**Pneumatic pallet damper kit, with bracket and guard**

**Who and why**
- For builders of pallet transfer conveyors. Pallets crossing onto a second conveyor hit its far side and shake their loads.
- We sell through dealers, so one kit must fit without special parts.

**What it must do**
- Stop 100 kg at 200 mm/s, 95 kg at 250 mm/s and 55 kg at 300 mm/s. The lightest pallet is 5 kg.
- Cushion over at least 20 mm, then hold a fixed position without pushing back.
- Reset against 200 N at 4 bar.
- Work on belts (friction 0.07) and flat-top chain (0.2).
- One setting, made from above, covers a mass range of two to one.
- Bear 1,500 N along the stroke, and 16 bar wherever a stop can raise the pressure.
- Last 10 million stops.

**Where it fits**
- Conveyor side: two 10 mm T-slots, 70 mm apart. Heights below are from the upper slot's centre.
- Pallet's steel edge: 68 to 75 mm up. Nothing may stand above 76 mm.
- Stopped edge: 5 mm inside the conveyor's side face. Reach inside: 35 mm at most. Pallets leave sideways, rubbing past.
- A side guide stands 7 mm proud, from 28 to 45 mm up. Its 40 mm wide foot, centred on the damper, stands 12 mm proud.
- Room: 70 mm along the conveyor, 170 mm out from it.
- Kit mass: under 1.8 kg.

**Supply and surroundings**
- Treated air, 4 to 6 bar, 6 mm tube, from the conveyor's 3/2 valve. No electrics.
- Indoors, dusty, 0 to 60 °C.
- Fingers kept out from both sides; the conveyor's guarding covers the top.

**Business**
- 600 kits a year.
- Works cost: €110 at most.
- We are a small machine shop. There is no money for casting or moulding tools, and one fitter assembles by hand.

---

**What a stop asks for**

The hardest stop is 95 kg at 250 mm/s: ½ × 95 × 0.25² = 3.0 J. On flat-top chain the conveyor keeps driving with 0.2 × 95 × 9.81 = 186 N. Over a 24 mm stroke that adds 4.5 J, so the mean braking force is 7.5 J / 0.024 m, about 310 N. The peak is higher, an estimated 1,000 N. The structure is sized for the brief's 1,500 N.

At the other end, a 5 kg pallet on belts pushes with only 0.07 × 5 × 9.81 = 3.4 N. Friction in the damper has to stay below that.

**One cylinder that brakes and resets**

A hydraulic shock absorber could take the energy, but it can't push back out against 200 N. It would need an air cylinder beside it, with two guides to align. A single-acting air cylinder does both jobs. Air drives it out, the valve exhausts, and the pallet then compresses the trapped air, which bleeds through a throttle. There is no spring, so once the air has bled nothing pushes the pallet back.

Reset alone would allow a small bore. Braking decides it: 1,500 N on a 32 mm bore is 18.7 bar, over the 16 bar limit. On 38 mm (1,134 mm²) it is 13.2 bar. At 4 bar the same bore pushes with 454 N.

**Reaching a pallet edge above the cylinder**

With the cylinder in line with the pallet's edge, half of a 42 mm housing would rise above the contact line, to about 92 mm over the upper slot. The limit is 76 mm. So the cylinder sits lower, and an L-shaped stop carries a 3 mm tongue above it. The tongue lies 70 to 73 mm over the slot.

The price is a lever of 23.5 mm from the plunger's axis: 1,500 N × 23.5 mm = 35 N m. A usual 12 mm piston rod would see 208 MPa and sway. The plunger is therefore 32 mm thick, and turned in one piece with its piston from stainless 303. Its polished surface needs no plating.

Two bought guide rings of carbon-filled PTFE carry the moment. Their centres are 51.5 mm apart when retracted, where the force peaks. Each takes 35,250 / 51.5 = 684 N, or 2.7 MPa on 8 × 32 mm.

**Keeping the tongue level**

A round plunger can turn. A flat or square one would be hard to seal. A 6 mm hardened dowel pressed into the stop's flange runs in a 6.4 mm hole beside the cylinder instead. At 25.8 mm from the axis, its 0.2 mm of play lets the tongue tilt by under half a degree. At full stroke 16 mm of pin stay engaged.

**A blind housing from bar**

A die casting needs a tool that 600 a year can't pay for. An extruded tube would need a rear cap and another seal. The housing is milled from 6061-T6 bar, 84 × 60 × 42 mm, with a blind bore. Over and under the bore the wall is 2 mm, which at 16 bar sees 1.6 × 19 / 2 = 15 MPa.

The 17 mm behind the bore holds the air port and the throttle on one line. The cross drilling is made through the bore's mouth, so it needs no plug. The housing is hard anodised and the bore honed afterwards. No hole or groove breaks the wall on which the seal runs.

The gland closes the mouth. It sits 0.5 mm below the front face, so the stop lands on the housing.

**Metering very little air**

The throttle is a brass needle with a taper of 2° a side in a 2.5 mm orifice. It opens from about 0.16 mm² just off its seat to 0.74 mm² at three turns. A circlip ends its travel while 0.6 mm of taper is still in the orifice, so even wide open it limits the reset speed. A check valve for faster reset would remove that limit, and is left out.

**Two different end stops**

Inward, the steel flange meets the housing's face. A rubber stop there would give and push back. Outward, a 3 mm nitrile ring lands on the gland. The fastest reset is estimated at 750 mm/s and 1.6 kN, which the two M4 gland screws share.

**Bracket and guard**

The side guide starts 28 mm above the upper slot, so the bracket's carrying face lies at 27 mm. The worst section is at the upper conveyor holes: 1,500 × (44.5 + 27) = 107 N m on a net 46.8 × 10 mm, or 138 MPa. That is 0.27 of the yield of 7075-T6.

Static strength would allow 6061. Every pallet bends the bracket, though, and by estimate hard-anodised 6061 would exceed its endurance limit. So it is 7075 with a thin dyed coat. In steel the same shape would weigh 0.97 kg instead of 0.35 kg and break the kit's mass limit.

Cost settles the form. A solid block of 113 × 105 × 60 mm would lose over four fifths to chips, so the bracket is sawn from an extruded angle. The guard is sawn from 60 × 45 × 2 mm channel, and cut away at one end around the side guide and its foot.

**Bought parts and air line**

Seals, guide rings, dowels, circlip, screws and hammer nuts are catalogue parts. So is the G1/8 banjo fitting for 6 mm tube. It hangs below the housing, past the bracket's end, and its socket can point to any side but the bracket's. The fitting is rated at 10 bar. It lies on the supply side of the throttle, away from the trapped air. There are no cables.

**Assembly and seal changes**

1. Screw the needle in, set it one and a half turns open and fit its circlip.
2. Fit dowels, buffer, lip seal and piston ring to the plunger, grease it and slide it in.
3. Slide the gland, with its guide ring and oiled wiper, over the nose and tighten its two screws. The gland has to follow the plunger, as the 37.6 mm piston can't pass its 32.4 mm bore.
4. Press the guide pin into the stop, then screw the stop to the plunger over two dowels.
5. Add the fitting, test for leaks, and pack bracket, guard and fasteners.

For new seals, take the damper off its bracket, then remove the stop and two gland screws. The plunger brings the gland out with it.

**Check against the brief**

- Rated stops, on belts and on flat-top chain: to be tested. The estimated peak is 1,000 N.
- Cushioning: met, 24 mm.
- Fixed position: met, by a solid stop. No push-back: met once the air has bled, as there is no spring; any rebound before that is to be tested.
- Reset against 200 N: met, 454 N at 4 bar before friction.
- 5 kg pallet: to be tested. On belts, 3.4 N faces an estimated 3 N of friction. The felt wiper isn't squeezed for this reason. If the pallet still sticks, the lip seal has to change.
- One setting for two to one: to be tested. Adjustment from above: met.
- 1,500 N: met in the bracket for a square hit, with 138 MPa or 0.27 of yield. Not yet shown for the rings, which see 2.7 MPa when retracted and 5.0 MPa if it came fully extended: their permitted pressure at 60 °C has to come from the maker. An off-centre hit is still to be worked out.
- 16 bar: met; the lip seal is rated for it, the needle's O-ring has a gap of at most 0.1 mm behind it, and the cylinder wall sees 15 MPa, against a yield of 276 MPa.
- 10 million stops: to be tested, above all the bracket and seals.
- T-slots: met, by two rows of M6 clearance holes 70 mm apart, with hammer nuts.
- Side guide and foot: met, but with only 1 mm of clearance. Play in the screw holes can take 0.3 mm of it, and the bracket has to be centred on the foot by hand.
- Pallet edge and height limit: met, 70 to 73 mm.
- Position and reach: met, 5 mm retracted and 29 mm extended, plus about 1 mm of buffer squash.
- Pallets rubbing past: wear isn't shown. The tongue's corners are cut back 2.5 mm over 9 mm, but the hardening of its 16MnCr5 steel has to be specified, then tested.
- Room: met, 60 mm along the conveyor and at most 153.5 mm out, with the tube socket pointing back. The bend of the tube itself isn't counted: 16.5 mm is left for it, which allows a bend radius of 13.5 mm at most, to the tube's centre. For a tube that needs more, the socket has to be turned aslant.
- Mass: met, under 1.6 kg.
- Air supply: met, through one port and 6 mm tube.
- 0 to 60 °C and dust: to be tested, with seal friction at 0 °C first.
- Fingers: met from the sides, where the guard ends 1 mm from the housing. From above, the gap behind the flange can pinch until the conveyor's guarding covers it.
- €110: not costed; parts and hours have to be priced before release. Sawn profiles, bar stock, catalogue seals and the absence of casting tools serve it.

The main weakness is the setting. Half a turn too far open, the hardest stop lands with an estimated 1,220 N; wide open, with about 2,100 N, beyond the design load. The fitter has to set the throttle for the pallet. That alone doesn't close the point: before release, either the needle's travel has to be shortened or every loaded part worked out for 2,100 N.

design.py (build123d, millimetres) builds the pieces and their assembly, and ends with product, the parts list, where each made piece names the folder of its shop programs. Its other words: bodies: what moves as one, the first standing still; joins: how the copies of a body hold; joints: a tree, each at 0 in the pose drawn; holds_by: the pair that keeps a setting, or hand, or load; flexible: thin and springy; stops: copies that meet at the end of a range; order: each copy with the way it comes from, and how far; show: about six seconds of the product at work; stands: false if it is held, hung or bolted down; mounted: what a wall, door or bench holds; beside: lies by the product; part_of: the larger machine; carries: the load of its use; yearly: how many are made in a year; spec: the ratings, loads, sizes and flows of such a product; drives: what moves each axis; tools: tool points with their payload.

FILE: design.py

import math

from build123d import *


EDGE = 0.5  # broken edges and lead-ins
HOLE_EDGE = 0.4  # countersinks
DRILL_POINT = 140  # point angle of blind holes

# Housing: x = 0 is its front, z = 0 its top, on which it lies; the mounting face is up
HOUSING_L, HOUSING_W, HOUSING_H = 84, 60, 42
HOUSING_R, FRONT_R = 4, 1  # corners of the closed end and of the front
AXIS_Z = HOUSING_H / 2
BORE_D, BORE_L = 38, 67  # H8, honed to Ra 0.4 after anodising; no hole or groove breaks its wall
MOUNT_ALONG, MOUNT_ACROSS = 40, 45  # four M6, shared with the bracket
MOUNT_FRONT = 9
M6, M6_CORE, M6_CLEAR = 6, 5, 6.6
M4, M4_CORE, M4_CLEAR = 4, 3.3, 4.5
MOUNT_TAPPED, MOUNT_DRILLED = 11, 14
PORT_X = -74
PORT_D, PORT_PITCH, PORT_CORE = 9.73, 0.907, 8.8  # G1/8 to ISO 228
PORT_TAPPED, PORT_DRILLED = 8.5, 10
RECESS_D, RECESS_EAR, RECESS_L = 39.2, 5.5, 4.5  # takes the gland's flange, below the face that the stop lands on
EAR_Y, EAR_TAPPED, EAR_DRILLED = 23, 10, 12.5  # the gland's two M4 screws
SEAL_LEAD = 30  # half angle of the lead-ins that seals pass
CROSS_D, CROSS_Z, CROSS_L = 5.5, 24, 6  # from the bore's floor into the throttle

# Gland: x = 0 is its front. It goes on over the plunger's nose once the piston is in the bore, and comes off for a seal change
GLAND_T, GLAND_PLAY = 4, 0.5  # its flange
SPIGOT_D, SPIGOT_L = BORE_D - 0.05, 17  # centres in the bore
VENT_FLAT = 0.5  # along the spigot, underneath in use: the room ahead of the piston breathes here
METAL_GAP, LAND_EDGE = 0.2, 0.3  # plunger and piston clear the metal by this, and touch only the guide rings; the edges beside it
WIPER_AT, WIPER_W, WIPER_D = 1, 2, 35.6  # soft oiled wool felt, 0.2 g/cm3, with the plunger's own diameter as its bore
WIPER_FLOAT = 0.2  # it floats in its groove and isn't squeezed, so that it doesn't hold back a 5 kg pallet
RING_T, RING_W, RING_GROOVE, RING_GAP, RING_PLAY = 1.5, 8, 8.2, 2, 0.1  # both guide rings
MOUTH_RING_AT = 5
GLAND_AT, GLAND_L = RECESS_L - GLAND_T, GLAND_T + SPIGOT_L

# Throttle, in line with the port and set from the top
NEEDLE_D, NEEDLE_PITCH = 8, 0.75  # M8 x 0.75
NEEDLE_CORE = NEEDLE_D - NEEDLE_PITCH
THROTTLE_MOUTH, THROTTLE_TAPPED, THROTTLE_DRILLED = 2.2, 14, 15.5
VALVE_D, PILOT_D = 6, 5.8  # reamed, and drilled before that like the guide pin's seat in the stop
SEAT_Z, SEAT_D = 28, 2.5  # the orifice, reamed H7; its rim is the needle's only seat
CLIP_Z, CLIP_GROOVE, CLIP_SLOT = 0.8, 8.4, 0.9  # groove to DIN 472
CLIP_T, CLIP_LUG, CLIP_B, CLIP_HOLE, CLIP_GAP = 0.8, 2.4, 1.1, 1, 2.4  # circlip DIN 472 8 x 0.8
NEEDLE_TURNS, NEEDLE_SET = 3, 1.5  # turns from shut to the circlip, and as set for the heaviest pallet
NEEDLE_L, NEEDLE_THREAD = 27, 9
NEEDLE_STEM_D, NEEDLE_STEM_END = 5.9, 18.5
NEEDLE_NECK_D = 3.5  # ends in a 90 degree cone, which shuts on the seat without wedging
TAPER_D, NEEDLE_TAPER = 2.46, 2  # at its root, clear of the orifice, and its angle a side: wide open, it still holds the reset to a speed that the buffer takes
NEEDLE_KEY, NEEDLE_SOCKET = 2.5, 3
ORING_ID, ORING_CORD, ORING_AT, ORING_GROOVE = 3.5, 1.5, 15, 2
CHIP_ROOM = 1  # drilled below a broached socket
NEEDLE_SHUT_Z = CLIP_Z + CLIP_T + NEEDLE_TURNS * NEEDLE_PITCH
NEEDLE_Z = NEEDLE_SHUT_Z - NEEDLE_SET * NEEDLE_PITCH
NEEDLE_SEAT = SEAT_Z - NEEDLE_SHUT_Z  # where the cone has the orifice's diameter
CONE_START, CONE_END = NEEDLE_SEAT - (NEEDLE_NECK_D - SEAT_D) / 2, NEEDLE_SEAT + (SEAT_D - TAPER_D) / 2

# Plunger, in one piece with its piston: x = 0 is its nose; places on it are measured back from there
STROKE = 24  # to where the buffer meets the gland
OUT = 10.5  # how far it stands out
PLUNGER_D = 32
PLUNGER_L, PISTON_D = 66.5, BORE_D - 2 * METAL_GAP
BUFFER_ID, BUFFER_CORD, BUFFER_GROOVE = 31, 3, 3.2  # a hard O-ring against the piston's shoulder; gives 0.7 at 6 bar
PISTON_AT = GLAND_AT + GLAND_L + STROKE + BUFFER_CORD
SEAL_AT, SEAL_D, SEAL_W, SEAL_GROOVE = 51.5, 30, 3.25, 3.5
SEAL_HEEL, LIP_T, LIP_PRESS = 1.2, 0.7, 0.25  # the seal's back, each lip at its root, and by how much each is spread
PISTON_RING_AT = 57  # it enters the bore first, and centres the seal
PISTON_RING_D, MOUTH_RING_D = BORE_D - RING_PLAY - 2 * RING_T, PLUNGER_D + RING_PLAY + 2 * RING_T  # the floors of their grooves
NOSE_TAPPED, NOSE_DRILLED = 13, 16  # M6
DOWEL_D, DOWEL_L, DOWEL_Y, DOWEL_IN = 4, 16, 12, 10
DOWEL_PILOT, DOWEL_DRILLED, DOWEL_PRESS = 3.8, 11, 3.97
SLIP_D, SLIP_REAMED, SLIP_DRILLED = 4.05, 7, 7.5  # the stop's blind holes, which shut the dowels in
LIGHT_D, LIGHT_L, LIGHT_Y, LIGHT_Z = 8, 48, 5, -9  # holes behind the stop that lighten it for small pallets

# Guide pin: a dowel to ISO 8734, pressed flush into the stop's flange; it runs beside the cylinder and keeps the tongue level
PIN_D, PIN_L, PIN_LEAD, PIN_PRESS = 6, 50, 1.2, 5.98
PIN_Y, PIN_Z = 21, -15  # from the plunger's axis
PIN_HOLE, PIN_DRILLED = 6.4, 42  # in the housing, hard anodised; loose, so that the pin never binds the plunger

# Stop: x = 0 is its back, z = 0 the tongue's outer face
STOP_L, STOP_W, STOP_H = 61, 54, 31
STOP_PROUD = 4  # beyond the housing's top
STOP_AXIS = AXIS_Z + STOP_PROUD
FLANGE_T, FLANGE_CORNER = 10, 4.5
TONGUE_T, TONGUE_ROOT = 3, 0.5
TIP_LEAD, TIP_LEAD_W = 2.5, 9

# Bracket: x = 0 is the face that meets the conveyor, z = 0 the face that carries the damper
BRACKET_L, BRACKET_H, BRACKET_T, BRACKET_R = 113, 105, 10, 10
BRACKET_W, BRACKET_ROUND = HOUSING_W, 1  # its width, and the radius of the legs' tips and the heel
BRACKET_MOUNT = 65  # to the first pair of the damper's holes
RAIL_LOW, RAIL_PITCH = 27, 70  # the rows of the conveyor's slots
GUARD_HOLE_AT, GUARD_HOLES = 35, 30  # from the conveyor, and across; shared with the guard

# Guard: y = 0 is its stepped end
GUARD_W, GUARD_H, GUARD_L, GUARD_T = 60, 45, 55, 2
STEP_L, STEP_H = 8, 19
NOTCH_W, NOTCH_L = 42, 13

# Banjo fitting G1/8 for 6 mm tube: z = 0 is the port's face, the socket points along x
BANJO_D, BANJO_H, BANJO_SEAL_T = 13, 17, 1
BANJO_HEX, BANJO_HEX_H, BANJO_HEX_TURN = 13, 4.5, 8
BANJO_STUD, BANJO_BORE, BANJO_WAIST, BANJO_WAY, BANJO_CROSS = 6, 9.8, 7.5, 5, 4
SOCKET_Z, SOCKET_D, SOCKET_NECK_D, SOCKET_NECK, SOCKET_END = 11, 10.5, 9.5, 7, 21
BOSS_W, BOSS_R = 10, 3  # the squared boss that the socket stands on
TUBE_D = 6
TUBE_STOP, TUBE_SEAL_AT, TUBE_SEAL_D, TUBE_CORD = 8, 11.5, 8.5, 1.5
COLLET_D, COLLET_T, COLLET_END = 10.5, 1.3, 23.5
COLLET_SLEEVE_D, COLLET_AT, COLLET_BARB = 7.6, 12.6, 14
BANJO_TOP = BANJO_H + 2 * BANJO_SEAL_T

# Fasteners: four cap screws with washers hold the damper, four without draw the hammer nuts
CAP_L, CAP_HEAD_D, CAP_HEAD_H, CAP_KEY = 20, 10, 6, 5  # ISO 4762 M6
STOP_SCREW = dict(d=M6, length=20, head_d=10.5, head_h=3.3, key=4)  # ISO 7380, set with threadlocker
GUARD_SCREW = dict(d=M4, length=8, head_d=7.6, head_h=2.2, key=2.5)  # ISO 7380
GLAND_SCREW_L, GLAND_SCREW_HEAD, GLAND_SCREW_KEY = 12, 8.96, 2.5  # ISO 10642 M4, set with threadlocker
WASHER_ID, WASHER_D, WASHER_T = 6.4, 12, 1.6  # ISO 7089 M6
NUT_L, NUT_W, NUT_T, NUT_BEVEL, NUT_NECK = 19.5, 9.8, 6, 2.5, 3  # hammer nut for a 10 mm profile slot

# Ratings
LOW_BAR, HIGH_BAR = 4, 6
PISTON_AREA = math.pi * BORE_D**2 / 4
PALLETS = {200: 100, 250: 95, 300: 55}  # the heaviest pallet, kg, at each speed, mm/s
PALLET_KG, IMPACT_SPEED = max(PALLETS.values()), max(PALLETS)
RESET_NEWTONS = 200  # enough to reset against the heaviest pallet on flat-top chain
IMPACT_NEWTONS = 1500  # design load; the hardest rated stop, 95 kg at 250 mm/s on flat-top chain, peaks at 1000 N and 8 bar
SEAL_BAR = 16  # the lip seal's rating, which the cylinder bears too

BASE = (Align.CENTER, Align.CENTER, Align.MIN)
HANG = (Align.CENTER, Align.CENTER, Align.MAX)
MOUNT_HOLES = [(-MOUNT_FRONT - k * MOUNT_ALONG, side * MOUNT_ACROSS / 2) for k in (0, 1) for side in (-1, 1)]
BRACKET_HOLES = [(x + MOUNT_FRONT - BRACKET_MOUNT, y) for x, y in MOUNT_HOLES]
RAIL_HOLES = [(side * MOUNT_ACROSS / 2, RAIL_LOW + k * RAIL_PITCH) for k in (0, 1) for side in (-1, 1)]
GUARD_THREADS = [(-GUARD_HOLE_AT, side * GUARD_HOLES / 2) for side in (-1, 1)]
EARS = [(-EAR_Y, 0), (EAR_Y, 0)]
LEAD_L = EDGE / math.tan(math.radians(SEAL_LEAD))


def point_length(d):
    return d / 2 / math.tan(math.radians(DRILL_POINT / 2))


def turned(profile):
    """A solid of revolution about z, through (diameter, z) corners."""
    with BuildPart(mode=Mode.PRIVATE) as part:
        with BuildSketch(Plane.XZ) as section:
            Polygon(*[(d / 2, z) for d, z in profile], align=None)
        revolve(section.sketch, Axis.Z)
    return part.part


def stepped_hole(steps, pointed=False):
    """What a hole takes out below z = 0, through (diameter, depth) corners; it ends flat or in the drill's point."""
    d, depth = steps[-1]
    return turned([(0, 0), *[(d, -depth) for d, depth in steps], (0, -depth - pointed * point_length(d))])


def tapped_hole(d, core, tapped, drilled):
    return stepped_hole([(d + EDGE, 0), (d, EDGE / 2), (d, tapped), (core, tapped), (core, drilled)], pointed=True)


def dowel_hole(d, reamed, drilled):
    return stepped_hole([(d + 2 * HOLE_EDGE, 0), (d, HOLE_EDGE), (d, reamed), (DOWEL_PILOT, reamed), (DOWEL_PILOT, drilled)], pointed=True)


def hexagon_socket(key, depth):
    """A broached socket below z = 0, with the drilled hole that it starts from."""
    with BuildPart(mode=Mode.PRIVATE) as socket:
        with BuildSketch() as hexagon:
            RegularPolygon(key / 2, 6, major_radius=False)
        extrude(hexagon.sketch, -depth)
        add(stepped_hole([(key, 0), (key, depth + CHIP_ROOM)], pointed=True))
    return socket.part


def flange_corners(less=0):
    """The oval of the gland's recess, or one that much smaller, as (y, z, radius) corners."""
    waist, ear = RECESS_D / 2 - less, RECESS_EAR - less
    slant = math.acos((waist - ear) / EAR_Y)
    across, high = waist / math.cos(slant), waist / math.sin(slant)
    return [(0, high, waist), (across, 0, ear), (0, -high, waist), (-across, 0, ear)]


def oval_flange(depth, less=0):
    """That oval, below z = 0."""
    corners = flange_corners(less)
    with BuildPart(mode=Mode.PRIVATE) as flange:
        with BuildSketch() as oval:
            Polygon(*[corner[:2] for corner in reversed(corners)], align=None)
            for y, z, radius in corners:
                fillet(oval.vertices().sort_by_distance((y, z, 0))[0], radius)
        extrude(oval.sketch, -depth)
    return flange.part


def make_housing():
    front = Plane.YZ.shift_origin((0, 0, AXIS_Z))
    top = Plane((PORT_X, 0, 0), x_dir=(1, 0, 0), z_dir=(0, 0, -1))
    with BuildPart() as housing:
        with BuildSketch() as plan:
            Rectangle(HOUSING_L, HOUSING_W, align=(Align.MAX, Align.CENTER))
            fillet(plan.vertices().group_by(Axis.X)[0], HOUSING_R)
            fillet(plan.vertices().group_by(Axis.X)[-1], FRONT_R)
        extrude(amount=HOUSING_H)
        chamfer(housing.edges().group_by(Axis.Z)[0] + housing.edges().group_by(Axis.Z)[-1], EDGE)
        # mounting threads and air port
        with Locations(*[(x, y, HOUSING_H) for x, y in MOUNT_HOLES]):
            add(tapped_hole(M6, M6_CORE, MOUNT_TAPPED, MOUNT_DRILLED), mode=Mode.SUBTRACT)
        with Locations((PORT_X, 0, HOUSING_H)):
            add(tapped_hole(PORT_D, PORT_CORE, PORT_TAPPED, PORT_DRILLED), mode=Mode.SUBTRACT)
        # the gland's recess and threads, and the cylinder with its lead-in
        with Locations(front):
            add(oval_flange(RECESS_L), mode=Mode.SUBTRACT)
        chamfer(housing.faces().sort_by(Axis.X)[-1].inner_wires()[0].edges(), LAND_EDGE)
        with Locations(front.offset(-RECESS_L)):
            add(stepped_hole([(BORE_D + 2 * EDGE, 0), (BORE_D, LEAD_L), (BORE_D, BORE_L - RECESS_L)]), mode=Mode.SUBTRACT)
            with Locations(*EARS):
                add(tapped_hole(M4, M4_CORE, EAR_TAPPED, EAR_DRILLED), mode=Mode.SUBTRACT)
        with Locations(Plane.YZ.offset(-BORE_L)):
            with Locations((0, CROSS_Z)):
                add(stepped_hole([(CROSS_D, 0), (CROSS_D, CROSS_L)], pointed=True), mode=Mode.SUBTRACT)
        # the guide pin's hole
        with Locations(front):
            with Locations((PIN_Y, PIN_Z)):
                add(stepped_hole([(PIN_HOLE + 2 * HOLE_EDGE, 0), (PIN_HOLE, HOLE_EDGE), (PIN_HOLE, PIN_DRILLED)], pointed=True), mode=Mode.SUBTRACT)
        # throttle: circlip groove, thread, sealing bore, seat and orifice
        with Locations(top):
            add(stepped_hole([(NEEDLE_D, 0), (NEEDLE_D, CLIP_Z), (CLIP_GROOVE, CLIP_Z), (CLIP_GROOVE, CLIP_Z + CLIP_SLOT), (NEEDLE_D, CLIP_Z + CLIP_SLOT),
                              (NEEDLE_D, THROTTLE_TAPPED), (NEEDLE_CORE, THROTTLE_TAPPED), (NEEDLE_CORE, THROTTLE_DRILLED),
                              (VALVE_D + 2 * EDGE, THROTTLE_DRILLED), (VALVE_D, THROTTLE_DRILLED + LEAD_L), (VALVE_D, SEAT_Z - EDGE),
                              (PILOT_D, SEAT_Z - EDGE), (PILOT_D, SEAT_Z), (SEAT_D, SEAT_Z), (SEAT_D, HOUSING_H - PORT_DRILLED)]), mode=Mode.SUBTRACT)
    return housing.part


GLAND_BORE = PLUNGER_D + 2 * METAL_GAP
GLAND_GROOVES = [(WIPER_D + 2 * WIPER_FLOAT, WIPER_AT, WIPER_W + WIPER_FLOAT), (MOUTH_RING_D, MOUTH_RING_AT, RING_GROOVE)]  # floor, start, width
PLUNGER_GROOVES = [(BUFFER_ID, PISTON_AT - BUFFER_GROOVE, BUFFER_GROOVE), (SEAL_D, SEAL_AT, SEAL_GROOVE), (PISTON_RING_D, PISTON_RING_AT, RING_GROOVE)]


def groove(floor, rim, start, width):
    """The ring that a groove takes out, below z = 0."""
    return turned([(floor, -start), (rim, -start), (rim, -start - width), (floor, -start - width)])


def make_gland():
    with BuildPart() as gland:
        with Locations(Plane.YZ):
            add(oval_flange(GLAND_T, GLAND_PLAY))
            add(turned([(0, -GLAND_T), (SPIGOT_D, -GLAND_T), (SPIGOT_D, EDGE - GLAND_L), (SPIGOT_D - 2 * EDGE, -GLAND_L), (0, -GLAND_L)]))
            add(stepped_hole([(GLAND_BORE + 2 * LAND_EDGE, 0), (GLAND_BORE, LAND_EDGE), (GLAND_BORE, GLAND_L - LAND_EDGE), (GLAND_BORE + 2 * LAND_EDGE, GLAND_L)]), mode=Mode.SUBTRACT)
            for floor, start, width in GLAND_GROOVES:
                add(groove(floor, PLUNGER_D, start, width), mode=Mode.SUBTRACT)
            with Locations(*EARS):
                CounterSinkHole(M4_CLEAR / 2, GLAND_SCREW_HEAD / 2, GLAND_T, 90)
        with Locations((-GLAND_T, 0, SPIGOT_D / 2 - VENT_FLAT)):
            Box(SPIGOT_L, SPIGOT_D, 2 * VENT_FLAT, align=(Align.MAX, Align.CENTER, Align.MIN), mode=Mode.SUBTRACT)
    return gland.part


def make_plunger():
    outline = [(0, 0), (PLUNGER_D - 2 * EDGE, 0), (PLUNGER_D, LEAD_L), (PLUNGER_D, PISTON_AT), (PISTON_D - 2 * LAND_EDGE, PISTON_AT), (PISTON_D, PISTON_AT + LAND_EDGE),
               (PISTON_D, PLUNGER_L - LEAD_L), (PISTON_D - 2 * EDGE, PLUNGER_L), (0, PLUNGER_L)]
    with BuildPart() as plunger:
        with BuildSketch():
            Polygon(*[(-back, d / 2) for d, back in outline], align=None)
        revolve(axis=Axis.X)
        with Locations(Plane.YZ):
            for floor, start, width in PLUNGER_GROOVES:
                add(groove(floor, BORE_D, start, width), mode=Mode.SUBTRACT)
            add(tapped_hole(M6, M6_CORE, NOSE_TAPPED, NOSE_DRILLED), mode=Mode.SUBTRACT)
            with Locations((-DOWEL_Y, 0), (DOWEL_Y, 0)):
                add(dowel_hole(DOWEL_PRESS, DOWEL_IN, DOWEL_DRILLED), mode=Mode.SUBTRACT)
            with Locations((-LIGHT_Y, LIGHT_Z), (LIGHT_Y, LIGHT_Z)):
                add(stepped_hole([(LIGHT_D, 0), (LIGHT_D, LIGHT_L)], pointed=True), mode=Mode.SUBTRACT)
    return plunger.part


def stop_outline():
    half = [(0, -STOP_W / 2), (STOP_L - TIP_LEAD, -STOP_W / 2), (STOP_L, TIP_LEAD_W - STOP_W / 2)]
    return half + [(x, -y) for x, y in reversed(half)]


def make_stop():
    with BuildPart() as stop:
        with BuildSketch(Plane.XZ) as section:
            Polygon((0, 0), (STOP_L, 0), (STOP_L, TONGUE_T), (FLANGE_T, TONGUE_T), (FLANGE_T, STOP_H), (0, STOP_H), align=None)
            fillet(section.vertices().sort_by_distance((FLANGE_T, TONGUE_T, 0))[0], TONGUE_ROOT)
        extrude(amount=STOP_W / 2, both=True)
        chamfer(stop.edges().filter_by(Axis.X).group_by(Axis.Z)[-1], FLANGE_CORNER)
        with BuildSketch():
            Polygon(*stop_outline(), align=None)
        extrude(amount=STOP_H, mode=Mode.INTERSECT)
        with Locations(Plane((0, 0, STOP_AXIS), x_dir=(0, 1, 0), z_dir=(-1, 0, 0))):
            CounterSinkHole(M6_CLEAR / 2, M6_CLEAR / 2 + HOLE_EDGE, FLANGE_T, 90)
            with Locations((-DOWEL_Y, 0), (DOWEL_Y, 0)):
                add(dowel_hole(SLIP_D, SLIP_REAMED, SLIP_DRILLED), mode=Mode.SUBTRACT)
        with Locations(Plane((0, PIN_Y, STOP_AXIS + PIN_Z), z_dir=(-1, 0, 0))):
            CounterSinkHole(PIN_PRESS / 2, PIN_PRESS / 2 + HOLE_EDGE, FLANGE_T, 90)
    return stop.part


def make_bracket():
    with BuildPart() as bracket:
        with BuildSketch(Plane.XZ) as section:
            Polygon((0, 0), (0, BRACKET_H), (-BRACKET_T, BRACKET_H), (-BRACKET_T, BRACKET_T), (-BRACKET_L, BRACKET_T), (-BRACKET_L, 0), align=None)
            root, *corners = section.vertices().sort_by_distance((-BRACKET_T, BRACKET_T, 0))
            fillet(corners, BRACKET_ROUND)
            fillet(section.vertices().sort_by_distance(root)[0], BRACKET_R)
        extrude(amount=BRACKET_W / 2, both=True)
        chamfer(bracket.faces().filter_by(Axis.Y).edges(), EDGE)
        with Locations(Pos(0, 0, BRACKET_T), Rot(180, 0, 0)):  # countersunk on both faces
            with Locations(*BRACKET_HOLES):
                CounterSinkHole(M6_CLEAR / 2, M6_CLEAR / 2 + HOLE_EDGE, BRACKET_T, 90)
            with Locations(*GUARD_THREADS):
                CounterSinkHole(M4 / 2, (M4 + EDGE) / 2, BRACKET_T, 90)
        with Locations(*[Plane((-BRACKET_T, y, z), z_dir=(-1, 0, 0)) for y, z in RAIL_HOLES]):
            CounterSinkHole(M6_CLEAR / 2, M6_CLEAR / 2 + HOLE_EDGE, BRACKET_T, 90)
    return bracket.part


def make_guard():
    with BuildPart() as guard:
        with BuildSketch(Plane.XZ):
            Rectangle(GUARD_W, GUARD_H, align=(Align.CENTER, Align.MIN))
            with Locations((0, GUARD_T)):
                Rectangle(GUARD_W - 2 * GUARD_T, GUARD_H, align=(Align.CENTER, Align.MIN), mode=Mode.SUBTRACT)
        extrude(amount=-GUARD_L)
        # step and notch clear the conveyor's side guide
        Box(GUARD_W, STEP_L, STEP_H, align=(Align.CENTER, Align.MIN, Align.MIN), mode=Mode.SUBTRACT)
        Box(NOTCH_W, NOTCH_L, GUARD_T, align=(Align.CENTER, Align.MIN, Align.MIN), mode=Mode.SUBTRACT)
        with Locations(*[(across, -along, GUARD_T) for along, across in GUARD_THREADS]):
            CounterSinkHole(M4_CLEAR / 2, (M4_CLEAR + EDGE) / 2, GUARD_T, 90)
    return guard.part


def needle_taper_d(z):
    """The metering taper's diameter at z."""
    return TAPER_D - 2 * (z - CONE_END) * math.tan(math.radians(NEEDLE_TAPER))


def make_throttle_needle():
    with BuildPart() as needle:
        add(turned([(0, 0), (NEEDLE_D - 2 * EDGE, 0), (NEEDLE_D, EDGE), (NEEDLE_D, NEEDLE_THREAD - EDGE), (NEEDLE_D - 2 * EDGE, NEEDLE_THREAD), (NEEDLE_STEM_D, NEEDLE_THREAD),
                    (NEEDLE_STEM_D, ORING_AT), (ORING_ID, ORING_AT), (ORING_ID, ORING_AT + ORING_GROOVE), (NEEDLE_STEM_D, ORING_AT + ORING_GROOVE),
                    (NEEDLE_STEM_D, NEEDLE_STEM_END - EDGE), (NEEDLE_STEM_D - 2 * EDGE, NEEDLE_STEM_END),
                    (NEEDLE_NECK_D, NEEDLE_STEM_END), (NEEDLE_NECK_D, CONE_START), (TAPER_D, CONE_END), (needle_taper_d(NEEDLE_L), NEEDLE_L), (0, NEEDLE_L)]))
        add(hexagon_socket(NEEDLE_KEY, NEEDLE_SOCKET), rotation=(180, 0, 0), mode=Mode.SUBTRACT)
    return needle.part


def make_guide_pin():
    """z = 0 is the end with the 15 degree lead, which is pressed in."""
    with BuildPart() as pin:
        add(turned([(0, 0), (PIN_D - 2 * PIN_LEAD * math.tan(math.radians(15)), 0), (PIN_D, PIN_LEAD), (PIN_D, PIN_L), (0, PIN_L)]))
        fillet(pin.edges().filter_by(GeomType.CIRCLE).sort_by(Axis.Z)[-1], EDGE)
    return pin.part


def guide_ring(bore):
    """A split bearing ring with chamfered edges, its gap toward +x."""
    outer = bore / 2 + RING_T
    with BuildPart() as ring:
        Cylinder(outer, RING_W, align=BASE)
        Hole(bore / 2)
        chamfer(ring.edges().filter_by(GeomType.CIRCLE), LAND_EDGE)
        Box(outer, RING_GAP, RING_W, align=(Align.MIN, Align.CENTER, Align.MIN), mode=Mode.SUBTRACT)
    return ring.part


def make_piston_ring():
    return guide_ring(PISTON_RING_D)


def make_mouth_ring():
    return guide_ring(MOUTH_RING_D - 2 * RING_T)


def make_lip_seal():
    """A U-cup with its heel on z = 0 and its thin lips toward the chamber."""
    heel_d, lip = BORE_D - 2 * EDGE, SEAL_W - EDGE
    with BuildPart() as seal:
        add(turned([(SEAL_D, 0), (heel_d, 0), (heel_d, SEAL_HEEL), (BORE_D + 2 * LIP_PRESS, lip), (BORE_D - LIP_T, SEAL_W), (heel_d - 2 * LIP_T, SEAL_HEEL),
                    (SEAL_D + 2 * LIP_T, SEAL_HEEL), (SEAL_D + LIP_T, SEAL_W), (SEAL_D - 2 * LIP_PRESS, lip), (SEAL_D, SEAL_HEEL)]))
    return seal.part


def make_wiper():
    with BuildPart() as wiper:
        Cylinder(WIPER_D / 2, WIPER_W, align=BASE)
        Hole(PLUNGER_D / 2)
    return wiper.part


def o_ring(bore, cord):
    with BuildPart() as ring:
        Torus((bore + cord) / 2, cord / 2)
    return ring.part


def make_buffer():
    return o_ring(BUFFER_ID, BUFFER_CORD)


def make_needle_o_ring():
    return o_ring(ORING_ID, ORING_CORD)


def make_tube_o_ring():
    return o_ring(TUBE_D, TUBE_CORD)


def make_circlip():
    outer = CLIP_GROOVE / 2
    reach, across = outer - CLIP_LUG + CLIP_HOLE, CLIP_GAP / 2 + CLIP_HOLE
    turn = math.asin(across / reach)
    with BuildPart() as clip:
        with BuildSketch() as flat:
            Circle(outer + CLIP_B)
            with Locations((0, -0.2 * CLIP_B)):
                Circle(outer - 0.8 * CLIP_B, mode=Mode.SUBTRACT)
            with Locations(Location((0, 0, 0), (0, 0, math.degrees(turn)))):
                with Locations((-CLIP_GAP / 4, -outer)):
                    Rectangle(2 * CLIP_HOLE + CLIP_GAP / 2, 2 * CLIP_LUG)
            mirror(about=Plane.YZ)
            Circle(outer, mode=Mode.INTERSECT)
            Rectangle(CLIP_GAP, 2 * outer, align=(Align.CENTER, Align.MAX), mode=Mode.SUBTRACT)
            fillet(flat.vertices(), 0.2 * CLIP_B)
            with Locations(*[(side * across, -reach * math.cos(turn)) for side in (-1, 1)]):
                Circle(CLIP_HOLE / 2, mode=Mode.SUBTRACT)
        extrude(amount=CLIP_T)
    return clip.part


def make_dowel():
    with BuildPart() as dowel:
        Cylinder(DOWEL_D / 2, DOWEL_L, align=BASE)
        chamfer(dowel.edges().filter_by(GeomType.CIRCLE), HOLE_EDGE)
    return dowel.part


def make_banjo_bolt():
    corner_d, top = BANJO_HEX / math.cos(math.radians(30)), BANJO_TOP + BANJO_HEX_H
    waist_low, waist_high = SOCKET_Z - BANJO_CROSS, SOCKET_Z + BANJO_CROSS
    with BuildPart() as bolt:
        with BuildSketch(Plane.XY.offset(BANJO_TOP)):
            RegularPolygon(BANJO_HEX / 2, 6, major_radius=False)
        extrude(amount=BANJO_HEX_H)
        add(turned([(0, BANJO_TOP), (BANJO_HEX - EDGE, BANJO_TOP), (corner_d + EDGE, BANJO_TOP + EDGE), (corner_d + EDGE, top - 2 * EDGE), (BANJO_HEX - EDGE, top), (0, top)]), mode=Mode.INTERSECT)
        add(turned([(BANJO_WAY, -BANJO_STUD), (PORT_D - 2 * EDGE, -BANJO_STUD), (PORT_D, EDGE - BANJO_STUD), (PORT_D, waist_low), (BANJO_WAIST, waist_low),
                    (BANJO_WAIST, waist_high), (PORT_D, waist_high), (PORT_D, BANJO_TOP), (0, BANJO_TOP), (0, waist_high), (BANJO_WAY, waist_high)]))
        with Locations((0, 0, SOCKET_Z)):
            Cylinder(BANJO_CROSS / 2, BANJO_D, rotation=(90, 0, 0), mode=Mode.SUBTRACT)
    return bolt.part


def make_banjo_body():
    socket = Plane.YZ.shift_origin((0, 0, SOCKET_Z))
    tube_hole, groove_at = TUBE_D + 0.1, TUBE_SEAL_AT - ORING_GROOVE / 2
    with BuildPart() as body:
        with Locations((0, 0, BANJO_SEAL_T)):
            Cylinder(BANJO_D / 2, BANJO_H, align=BASE)
        chamfer(body.edges().filter_by(GeomType.CIRCLE), HOLE_EDGE)
        with BuildSketch(socket):
            RectangleRounded(BOSS_W, BOSS_W, BOSS_R)
        extrude(amount=SOCKET_NECK)
        with Locations(socket):
            add(turned([(0, 0), (SOCKET_NECK_D, 0), (SOCKET_NECK_D, SOCKET_NECK), (SOCKET_D, SOCKET_NECK + 1), (SOCKET_D, SOCKET_END - EDGE), (SOCKET_D - 2 * EDGE, SOCKET_END), (0, SOCKET_END)]))
            add(turned([(0, 0), (BANJO_CROSS, 0), (BANJO_CROSS, TUBE_STOP), (tube_hole, TUBE_STOP), (tube_hole, groove_at), (TUBE_SEAL_D, groove_at),
                        (TUBE_SEAL_D, COLLET_BARB), (COLLET_SLEEVE_D, COLLET_BARB), (COLLET_SLEEVE_D, SOCKET_END), (0, SOCKET_END)]), mode=Mode.SUBTRACT)
        Hole(BANJO_BORE / 2)
    return body.part


def make_banjo_collet():
    tube_hole, collar = TUBE_D + 0.1, COLLET_END - COLLET_T
    with BuildPart() as collet:
        add(turned([(tube_hole, COLLET_AT), (COLLET_SLEEVE_D, COLLET_AT), (TUBE_SEAL_D, COLLET_BARB), (COLLET_SLEEVE_D, COLLET_BARB),
                    (COLLET_SLEEVE_D, collar), (COLLET_D, collar), (COLLET_D, COLLET_END), (tube_hole + 2 * EDGE, COLLET_END), (tube_hole, COLLET_END - EDGE)]))
        fillet(collet.edges().filter_by(GeomType.CIRCLE).group_by(SortBy.RADIUS)[-1], HOLE_EDGE)
    return collet.part


def make_banjo_seal():
    with BuildPart() as seal:
        Cylinder(BANJO_D / 2 - HOLE_EDGE, BANJO_SEAL_T, align=BASE)
        Hole(PORT_D / 2)
    return seal.part


def make_cap_screw():
    with BuildPart() as screw:
        Cylinder(CAP_HEAD_D / 2, CAP_HEAD_H, align=BASE)
        Cylinder(M6 / 2, CAP_L, align=HANG)
        ends = screw.edges().filter_by(GeomType.CIRCLE).sort_by(Axis.Z)
        chamfer([ends[0], ends[-1]], EDGE)
        with BuildSketch(Plane.XY.offset(CAP_HEAD_H)):
            RegularPolygon(CAP_KEY / 2, 6, major_radius=False)
        extrude(amount=-0.55 * CAP_HEAD_H, mode=Mode.SUBTRACT)
    return screw.part


def button_screw(d, length, head_d, head_h, key):
    rim, crown = 0.15 * head_h, (0.2 * head_d + 0.1 * key, head_h)
    with BuildPart() as screw:
        with BuildSketch(Plane.XZ) as section:
            with BuildLine():
                Polyline(crown, (0, head_h), (0, -length), (0.4 * d, -length), (d / 2, 0.1 * d - length), (d / 2, 0), (head_d / 2, 0), (head_d / 2, rim))
                RadiusArc((head_d / 2, rim), crown, -0.6 * head_d)
            make_face()
        revolve(section.sketch, Axis.Z)
        with BuildSketch(Plane.XY.offset(head_h)) as hexagon:
            RegularPolygon(key / 2, 6, major_radius=False)
        extrude(hexagon.sketch, -0.6 * head_h, mode=Mode.SUBTRACT)
    return screw.part


def make_stop_screw():
    return button_screw(**STOP_SCREW)


def make_guard_screw():
    return button_screw(**GUARD_SCREW)


def make_gland_screw():
    head_h = (GLAND_SCREW_HEAD - M4) / 2
    with BuildPart() as screw:
        add(turned([(0, 0), (GLAND_SCREW_HEAD, 0), (M4, -head_h), (M4, HOLE_EDGE - GLAND_SCREW_L), (M4 - 2 * HOLE_EDGE, -GLAND_SCREW_L), (0, -GLAND_SCREW_L)]))
        with BuildSketch():
            RegularPolygon(GLAND_SCREW_KEY / 2, 6, major_radius=False)
        extrude(amount=-0.7 * head_h, mode=Mode.SUBTRACT)
    return screw.part


def make_washer():
    with BuildPart() as washer:
        Cylinder(WASHER_D / 2, WASHER_T, align=BASE)
        Hole(WASHER_ID / 2)
    return washer.part


def make_hammer_nut():
    """z = 0 is the shoulder that bears under the slot's lips; two corners are round, so that it turns in one way."""
    with BuildPart() as nut:
        Box(NUT_W, NUT_L, NUT_T, align=HANG)
        chamfer(nut.edges().filter_by(Axis.X).group_by(Axis.Z)[0], NUT_BEVEL)
        with BuildSketch() as plan:
            Rectangle(NUT_W, NUT_L)
            fillet([v for v in plan.vertices() if v.X * v.Y > 0], 0.45 * NUT_W)
        extrude(amount=-NUT_T, mode=Mode.INTERSECT)
        with BuildSketch() as neck:
            Rectangle(NUT_W, NUT_W)
            fillet([v for v in neck.vertices() if v.X * v.Y > 0], 0.45 * NUT_W)
        extrude(amount=NUT_NECK)
        Hole(M6 / 2)
    return nut.part


LEAN = math.degrees(math.atan2(STOP_PROUD, HOUSING_L + OUT - EDGE))
DAMPER = Pos(EDGE - HOUSING_L, 0, 0) * Rot(0, -LEAN, 0) * Pos(HOUSING_L - EDGE, 0, 0)
MOUTH = DAMPER * Pos(0, 0, AXIS_Z)
GLAND = MOUTH * Pos(-GLAND_AT, 0, 0)
NOSE = MOUTH * Pos(OUT, 0, 0)
PORT = DAMPER * Pos(PORT_X, 0, HOUSING_H)
SWIVEL = PORT * Rot(0, 0, -90)
NEEDLE = DAMPER * Pos(PORT_X, 0, NEEDLE_Z)
FORWARD, BACKWARD = Rot(0, 90, 0), Rot(0, -90, 0)  # turn a piece's z along +x and -x

BRACKET_PLACE = Pos(70, 61, 0)
GUARD_PLACE = Pos(-92, 43, 0) * Rot(0, 0, -2)
CAP_SCREWS = [(-114, 33, 190), (-123, 0, 280), (-113, 8, 255), (-94, 24, 95), (-106, -6, 260), (-94, -18, 280), (-108, -23, 145), (-134, 23, 80)]
GUARD_SCREWS = [(-118, 20), (-102, 19)]
HAMMER_NUTS = [(-122, -19, 0), (-134, -9, 0), (-134, -30, 0), (-113, -36, 90)]
WASHERS = [(-128, 37, k * WASHER_T) for k in range(len(HAMMER_NUTS))]


def lying(x, y, heading):
    """A cap screw that rests on its head's rim and its tip, head toward the heading."""
    tip = math.atan2((CAP_HEAD_D - M6) / 2, CAP_L - EDGE)
    return Pos(x, y, CAP_HEAD_D / 2 * math.cos(tip)) * Rot(0, 0, heading) * Rot(0, 90 - math.degrees(tip), 0)


def spot(place, x=0, y=0, z=0):
    return list((place * Pos(x, y, z)).position)


def way(x, y, z):
    """A direction of the damper."""
    return list(Vector(x, y, z).rotate(Axis.Y, -LEAN))

if __name__ == "__main__":
    cap_screw, guard_screw, hammer_nut, washer = make_cap_screw(), make_guard_screw(), make_hammer_nut(), make_washer()
    dowel, gland_screw, banjo_seal = make_dowel(), make_gland_screw(), make_banjo_seal()
    assembly = Compound(children=[
        DAMPER * make_housing(),  # Housing-1
        GLAND * make_gland(),  # Gland-1
        *[GLAND * Pos(0, y, z) * FORWARD * gland_screw for y, z in EARS],  # Gland screw
        GLAND * Pos(-WIPER_AT, 0, 0) * BACKWARD * make_wiper(),  # Wiper-1
        GLAND * Pos(-MOUTH_RING_AT - (RING_GROOVE - RING_W) / 2, 0, 0) * BACKWARD * Rot(0, 0, -90) * make_mouth_ring(),  # Mouth ring-1
        NEEDLE * make_throttle_needle(),  # Throttle needle-1
        NEEDLE * Pos(0, 0, ORING_AT + ORING_GROOVE / 2) * make_needle_o_ring(),  # Needle O-ring-1
        DAMPER * Pos(PORT_X, 0, CLIP_Z) * make_circlip(),  # Circlip-1
        NOSE * make_plunger(),  # Plunger-1
        NOSE * Pos(-PISTON_RING_AT - (RING_GROOVE - RING_W) / 2, 0, 0) * BACKWARD * Rot(0, 0, -90) * make_piston_ring(),  # Piston ring-1
        NOSE * Pos(-SEAL_AT, 0, 0) * BACKWARD * make_lip_seal(),  # Lip seal-1
        NOSE * Pos(BUFFER_CORD / 2 - PISTON_AT, 0, 0) * FORWARD * make_buffer(),  # Buffer-1
        *[NOSE * Pos(-DOWEL_IN, side * DOWEL_Y, 0) * FORWARD * dowel for side in (-1, 1)],  # Dowel
        NOSE * Pos(0, 0, -STOP_AXIS) * make_stop(),  # Stop-1
        NOSE * Pos(FLANGE_T, PIN_Y, PIN_Z) * BACKWARD * make_guide_pin(),  # Guide pin-1
        NOSE * Pos(FLANGE_T, 0, 0) * FORWARD * make_stop_screw(),  # Stop screw-1
        PORT * Rot(0, 0, BANJO_HEX_TURN) * make_banjo_bolt(),  # Banjo bolt-1
        *[PORT * Pos(0, 0, z) * banjo_seal for z in (0, BANJO_TOP - BANJO_SEAL_T)],  # Banjo seal
        SWIVEL * make_banjo_body(),  # Banjo body-1
        SWIVEL * Pos(TUBE_SEAL_AT, 0, SOCKET_Z) * FORWARD * make_tube_o_ring(),  # Tube O-ring-1
        SWIVEL * Pos(0, 0, SOCKET_Z) * FORWARD * make_banjo_collet(),  # Banjo collet-1
        BRACKET_PLACE * make_bracket(),  # Bracket-1
        GUARD_PLACE * make_guard(),  # Guard-1
        *[lying(*place) * cap_screw for place in CAP_SCREWS],  # Cap screw
        *[Pos(x, y, GUARD_SCREW["head_h"]) * Rot(180, 0, 0) * guard_screw for x, y in GUARD_SCREWS],  # Guard screw
        *[Pos(x, y, NUT_T) * Rot(0, 0, turn) * hammer_nut for x, y, turn in HAMMER_NUTS],  # Hammer nut
        *[Pos(*place) * washer for place in WASHERS],  # Washer
    ])

BANJO = "banjo push-in fitting G1/8, 6 mm tube, swivelling, nickel-plated brass, 10 bar"
BLUE_ZINC = "#c3d5e0 zinc steel"
KIT = [f"{name}-{k + 1}" for name, places in (("Cap screw", CAP_SCREWS), ("Guard screw", GUARD_SCREWS), ("Hammer nut", HAMMER_NUTS)) for k in range(len(places))]
STACK = [f"Washer-{k + 1}" for k in range(len(WASHERS))]
TIP = spot(NOSE, STOP_L, 0, TONGUE_T / 2 - STOP_AXIS)
SHUT, WIDE_OPEN = 360 * NEEDLE_SET, 360 * (NEEDLE_SET - NEEDLE_TURNS)


def thrust(bar):
    return round(PISTON_AREA * bar / 10)


def thread(male, d, pitch, start, end):
    return {"male": male, "d": d, "pitch": pitch, "from": start, "to": end}


# Supply: treated air at 4 to 6 bar, through 6 mm tube from the conveyor's 3/2 valve. There is nothing electric.
# Bore, lip seal, guide rings, plunger and guide pin are assembled with a light pneumatic grease (NLGI 1), for life.
product = {
    "name": "Pneumatic pallet damper DA 2/100-A, with bracket and guard",
    "yearly": 600,
    "part_of": "pallet transfer conveyor",
    "pieces": {
        "Housing": {"folder": "housing", "material": "aluminium 6061-T6", "finish": "#1b1d21 anodised aluminium", "threads": [
            thread(False, NEEDLE_D, NEEDLE_PITCH, [PORT_X, 0, THROTTLE_MOUTH], [PORT_X, 0, THROTTLE_TAPPED])]},
        "Gland": {"folder": "gland", "material": "aluminium 6061-T6", "finish": "#1b1d21 anodised aluminium"},
        "Plunger": {"folder": "plunger", "material": "stainless steel 303", "finish": "polished stainless steel"},
        "Stop": {"folder": "stop", "material": "case-hardening steel 16MnCr5", "finish": BLUE_ZINC},
        "Bracket": {"folder": "bracket", "material": "aluminium 7075-T6", "finish": "#3b3b30 anodised aluminium"},
        "Guard": {"folder": "guard", "material": "aluminium 6063-T6", "finish": "anodised aluminium"},
        "Throttle needle": {"folder": "throttle_needle", "material": "brass C360", "finish": "brass", "threads": [thread(True, NEEDLE_D, NEEDLE_PITCH, [0, 0, 0], [0, 0, NEEDLE_THREAD])]},
        "Wiper": {"folder": "wiper", "material": "felt", "finish": "grey felt"},
        "Guide pin": {"bought": "hardened dowel pin 6 m6 x 50, steel, ISO 8734", "material": "hardened steel, 60 HRC", "finish": "ground steel", "grams": 11},
        "Piston ring": {"bought": "piston guide ring for a 38 bore, 8 x 1.5, split, PTFE with 25% carbon", "material": "PTFE", "finish": "dark grey plastic", "grams": 2.8, "flexible": True},
        "Mouth ring": {"bought": "rod guide ring for a 32 rod, 8 x 1.5, split, PTFE with 25% carbon", "material": "PTFE", "finish": "dark grey plastic", "grams": 2.6, "flexible": True},
        "Buffer": {"bought": "buffer ring 31 x 3, round section, NBR 90 Shore A", "material": "rubber NBR", "finish": "black rubber", "grams": 0.95},
        "Lip seal": {"bought": "pneumatic piston lip seal 38 x 30 x 3.25, low-friction U-cup, NBR, 16 bar, greased", "material": "rubber NBR", "finish": "black rubber", "grams": 0.9},
        "Needle O-ring": {"bought": "ORING 3.5x1.5", "material": "rubber NBR"},
        "Circlip": {"bought": "bore circlip DIN 472 8 x 0.8, groove 8.4 x 0.9", "material": "spring steel", "finish": "blackened spring steel", "grams": 0.14, "flexible": True},
        "Dowel": {"bought": "ISO2338 4x16"},
        "Gland screw": {"bought": "ISO10642 M4x12", "finish": "zinc steel"},
        "Stop screw": {"bought": "ISO7380 M6x20", "finish": "zinc steel"},
        "Banjo bolt": {"bought": BANJO, "material": "brass", "finish": "nickel", "grams": 15, "threads": [thread(True, PORT_D, PORT_PITCH, [0, 0, 0], [0, 0, -BANJO_STUD])]},
        "Banjo body": {"bought": BANJO, "material": "brass", "finish": "nickel", "grams": 14},
        "Banjo collet": {"bought": BANJO, "material": "brass", "finish": "nickel", "grams": 1.6},
        "Banjo seal": {"bought": BANJO, "material": "rubber NBR", "finish": "black rubber", "grams": 0.06},
        "Tube O-ring": {"bought": BANJO, "material": "rubber NBR", "finish": "black rubber", "grams": 0.05},
        "Cap screw": {"bought": "ISO4762 M6x20", "finish": BLUE_ZINC},
        "Guard screw": {"bought": "ISO7380 M4x8", "finish": "zinc steel"},
        "Washer": {"bought": "ISO7089 M6", "finish": "zinc steel"},
        "Hammer nut": {"bought": "hammer nut for profile 45, slot 10, M6, steel", "material": "mild steel", "finish": "zinc steel", "grams": 8, "threads": [thread(False, M6, 1, [0, 0, NUT_NECK], [0, 0, -NUT_T])]},
    },
    "bodies": {
        "housing": ["Housing-1"],
        "plunger": ["Plunger-1", "Piston ring-1", "Lip seal-1", "Buffer-1", "Dowel-1", "Dowel-2", "Stop-1", "Guide pin-1", "Stop screw-1"],
        "needle": ["Throttle needle-1", "Needle O-ring-1"],
        "banjo": ["Banjo body-1", "Tube O-ring-1", "Banjo collet-1"],
    },
    "joins": [["Dowel-1", "Plunger-1", "press"], ["Dowel-2", "Plunger-1", "press"], ["Guide pin-1", "Stop-1", "press"]],
    "joints": [
        {"name": "stroke", "type": "slide", "on": "housing", "moves": "plunger", "at": spot(MOUTH), "axis": way(1, 0, 0), "range": [-OUT, STROKE - OUT]},
        {"name": "throttle", "type": "screw", "on": "housing", "moves": "needle", "at": spot(NEEDLE), "axis": way(0, 0, 1), "pitch": NEEDLE_PITCH,
         "range": [WIDE_OPEN, SHUT], "holds_by": ["Needle O-ring-1", "Housing-1"]},
        {"name": "swivel", "type": "hinge", "on": "housing", "moves": "banjo", "at": spot(PORT), "axis": way(0, 0, 1), "holds_by": ["Banjo body-1", "Banjo bolt-1"]},
    ],
    "stops": [
        {"joint": "stroke", "at": -OUT, "between": ["Stop-1", "Housing-1"]},
        {"joint": "stroke", "at": STROKE - OUT, "between": ["Buffer-1", "Gland-1"]},
        {"joint": "throttle", "at": SHUT, "between": ["Throttle needle-1", "Housing-1"]},
        {"joint": "throttle", "at": WIDE_OPEN, "between": ["Throttle needle-1", "Circlip-1"]},
    ],
    "drives": [{"joint": "stroke", "by": ["Housing-1", "Plunger-1"], "rated": thrust(LOW_BAR), "peak": thrust(HIGH_BAR), "speed": IMPACT_SPEED, "brake": False}],
    "tools": [{"on": "Stop-1", "at": TIP, "payload_kg": PALLET_KG}],  # the pallet is stopped, not carried: the conveyor bears its weight
    "order": [
        {"put": ["Housing-1"]},
        {"group": "needle", "steps": [{"put": ["Throttle needle-1"]}, {"put": ["Needle O-ring-1"], "from": way(0, 0, 1), "travel": 15}]},
        {"put": ["@needle"], "from": way(0, 0, -1), "travel": 35},
        {"put": ["Circlip-1"], "from": way(0, 0, -1), "travel": 10},
        {"group": "plunger", "steps": [
            {"put": ["Plunger-1"]},
            {"put": ["Dowel-1", "Dowel-2"], "from": way(1, 0, 0), "travel": 15},
            {"put": ["Buffer-1"], "from": way(1, 0, 0), "travel": 60},
            {"put": ["Lip seal-1"], "from": way(-1, 0, 0), "travel": 20},
            {"put": ["Piston ring-1"], "from": way(-1, 0, 0), "travel": 15}]},
        {"put": ["@plunger"], "from": way(1, 0, 0), "travel": 65},
        {"group": "gland", "steps": [
            {"put": ["Gland-1"]},
            {"put": ["Mouth ring-1"], "from": way(-1, 0, 0), "travel": 20},
            {"put": ["Wiper-1"], "from": way(1, 0, 0), "travel": 10}]},
        {"put": ["@gland"], "from": way(1, 0, 0), "travel": 45},
        {"put": ["Gland screw-1", "Gland screw-2"], "from": way(1, 0, 0), "travel": 35},
        {"group": "stop", "steps": [{"put": ["Stop-1"]}, {"put": ["Guide pin-1"], "from": way(-1, 0, 0), "travel": 15}]},
        {"put": ["@stop"], "from": way(1, 0, 0), "travel": 60},
        {"put": ["Stop screw-1"], "from": way(1, 0, 0), "travel": 75},
        {"put": ["Banjo bolt-1", "Banjo seal-1", "Banjo seal-2", "Banjo body-1", "Tube O-ring-1", "Banjo collet-1"], "from": way(0, 0, 1), "travel": 15},
        {"put": ["Bracket-1", "Guard-1"], "from": [0, 0, 1], "travel": 70},
        {"put": KIT, "from": [0, 0, 1], "travel": 70},
        *[{"put": [name], "from": [0, 0, 1], "travel": 20} for name in STACK],
    ],
    "show": [
        {"move": {"stroke": STROKE - OUT}, "seconds": 0.8},
        {"move": {"stroke": 4 - OUT}, "seconds": 0.4},
        {"move": {"stroke": -OUT}, "seconds": 1},
        {"move": {"throttle": -180, "swivel": -60}, "seconds": 1},
        {"move": {"stroke": STROKE - OUT}, "seconds": 0.6},
        {"move": {"stroke": 3 - OUT}, "seconds": 0.4},
        {"move": {"stroke": -OUT}, "seconds": 0.7},
        {"move": {"stroke": 0, "throttle": 0, "swivel": 0}, "seconds": 1},
    ],
    "stands": False,
    "mounted": ["Housing-1", "Bracket-1"],
    "beside": ["Guard-1", *KIT, *STACK],
    "carries": [{"on": ["Stop-1"], "newtons": IMPACT_NEWTONS, "way": way(-1, 0, 0)}],
    "spec": {
        "grams": 1350,
        "mates": [["Housing-1", "G1/8"], ["Housing-1", "M6"]],
        "loads": [{"on": "Stop-1", "newtons": IMPACT_NEWTONS, "way": way(-1, 0, 0), "at": TIP}, {"in": "Housing-1", "bar": SEAL_BAR}],
        "work": [{"drive": "stroke", "by": "fluid", "out": "stroke", "travel": STROKE, "newtons": RESET_NEWTONS, "rated": thrust(LOW_BAR)}],
        "flows": [{"of": "air", "bar": HIGH_BAR, "in": spot(SWIVEL, COLLET_END - 1, 0, SOCKET_Z), "out": spot(MOUTH, 1 - BORE_L),
                   "open": {"throttle": WIDE_OPEN}, "shut": {"throttle": SHUT}}],
    },
}
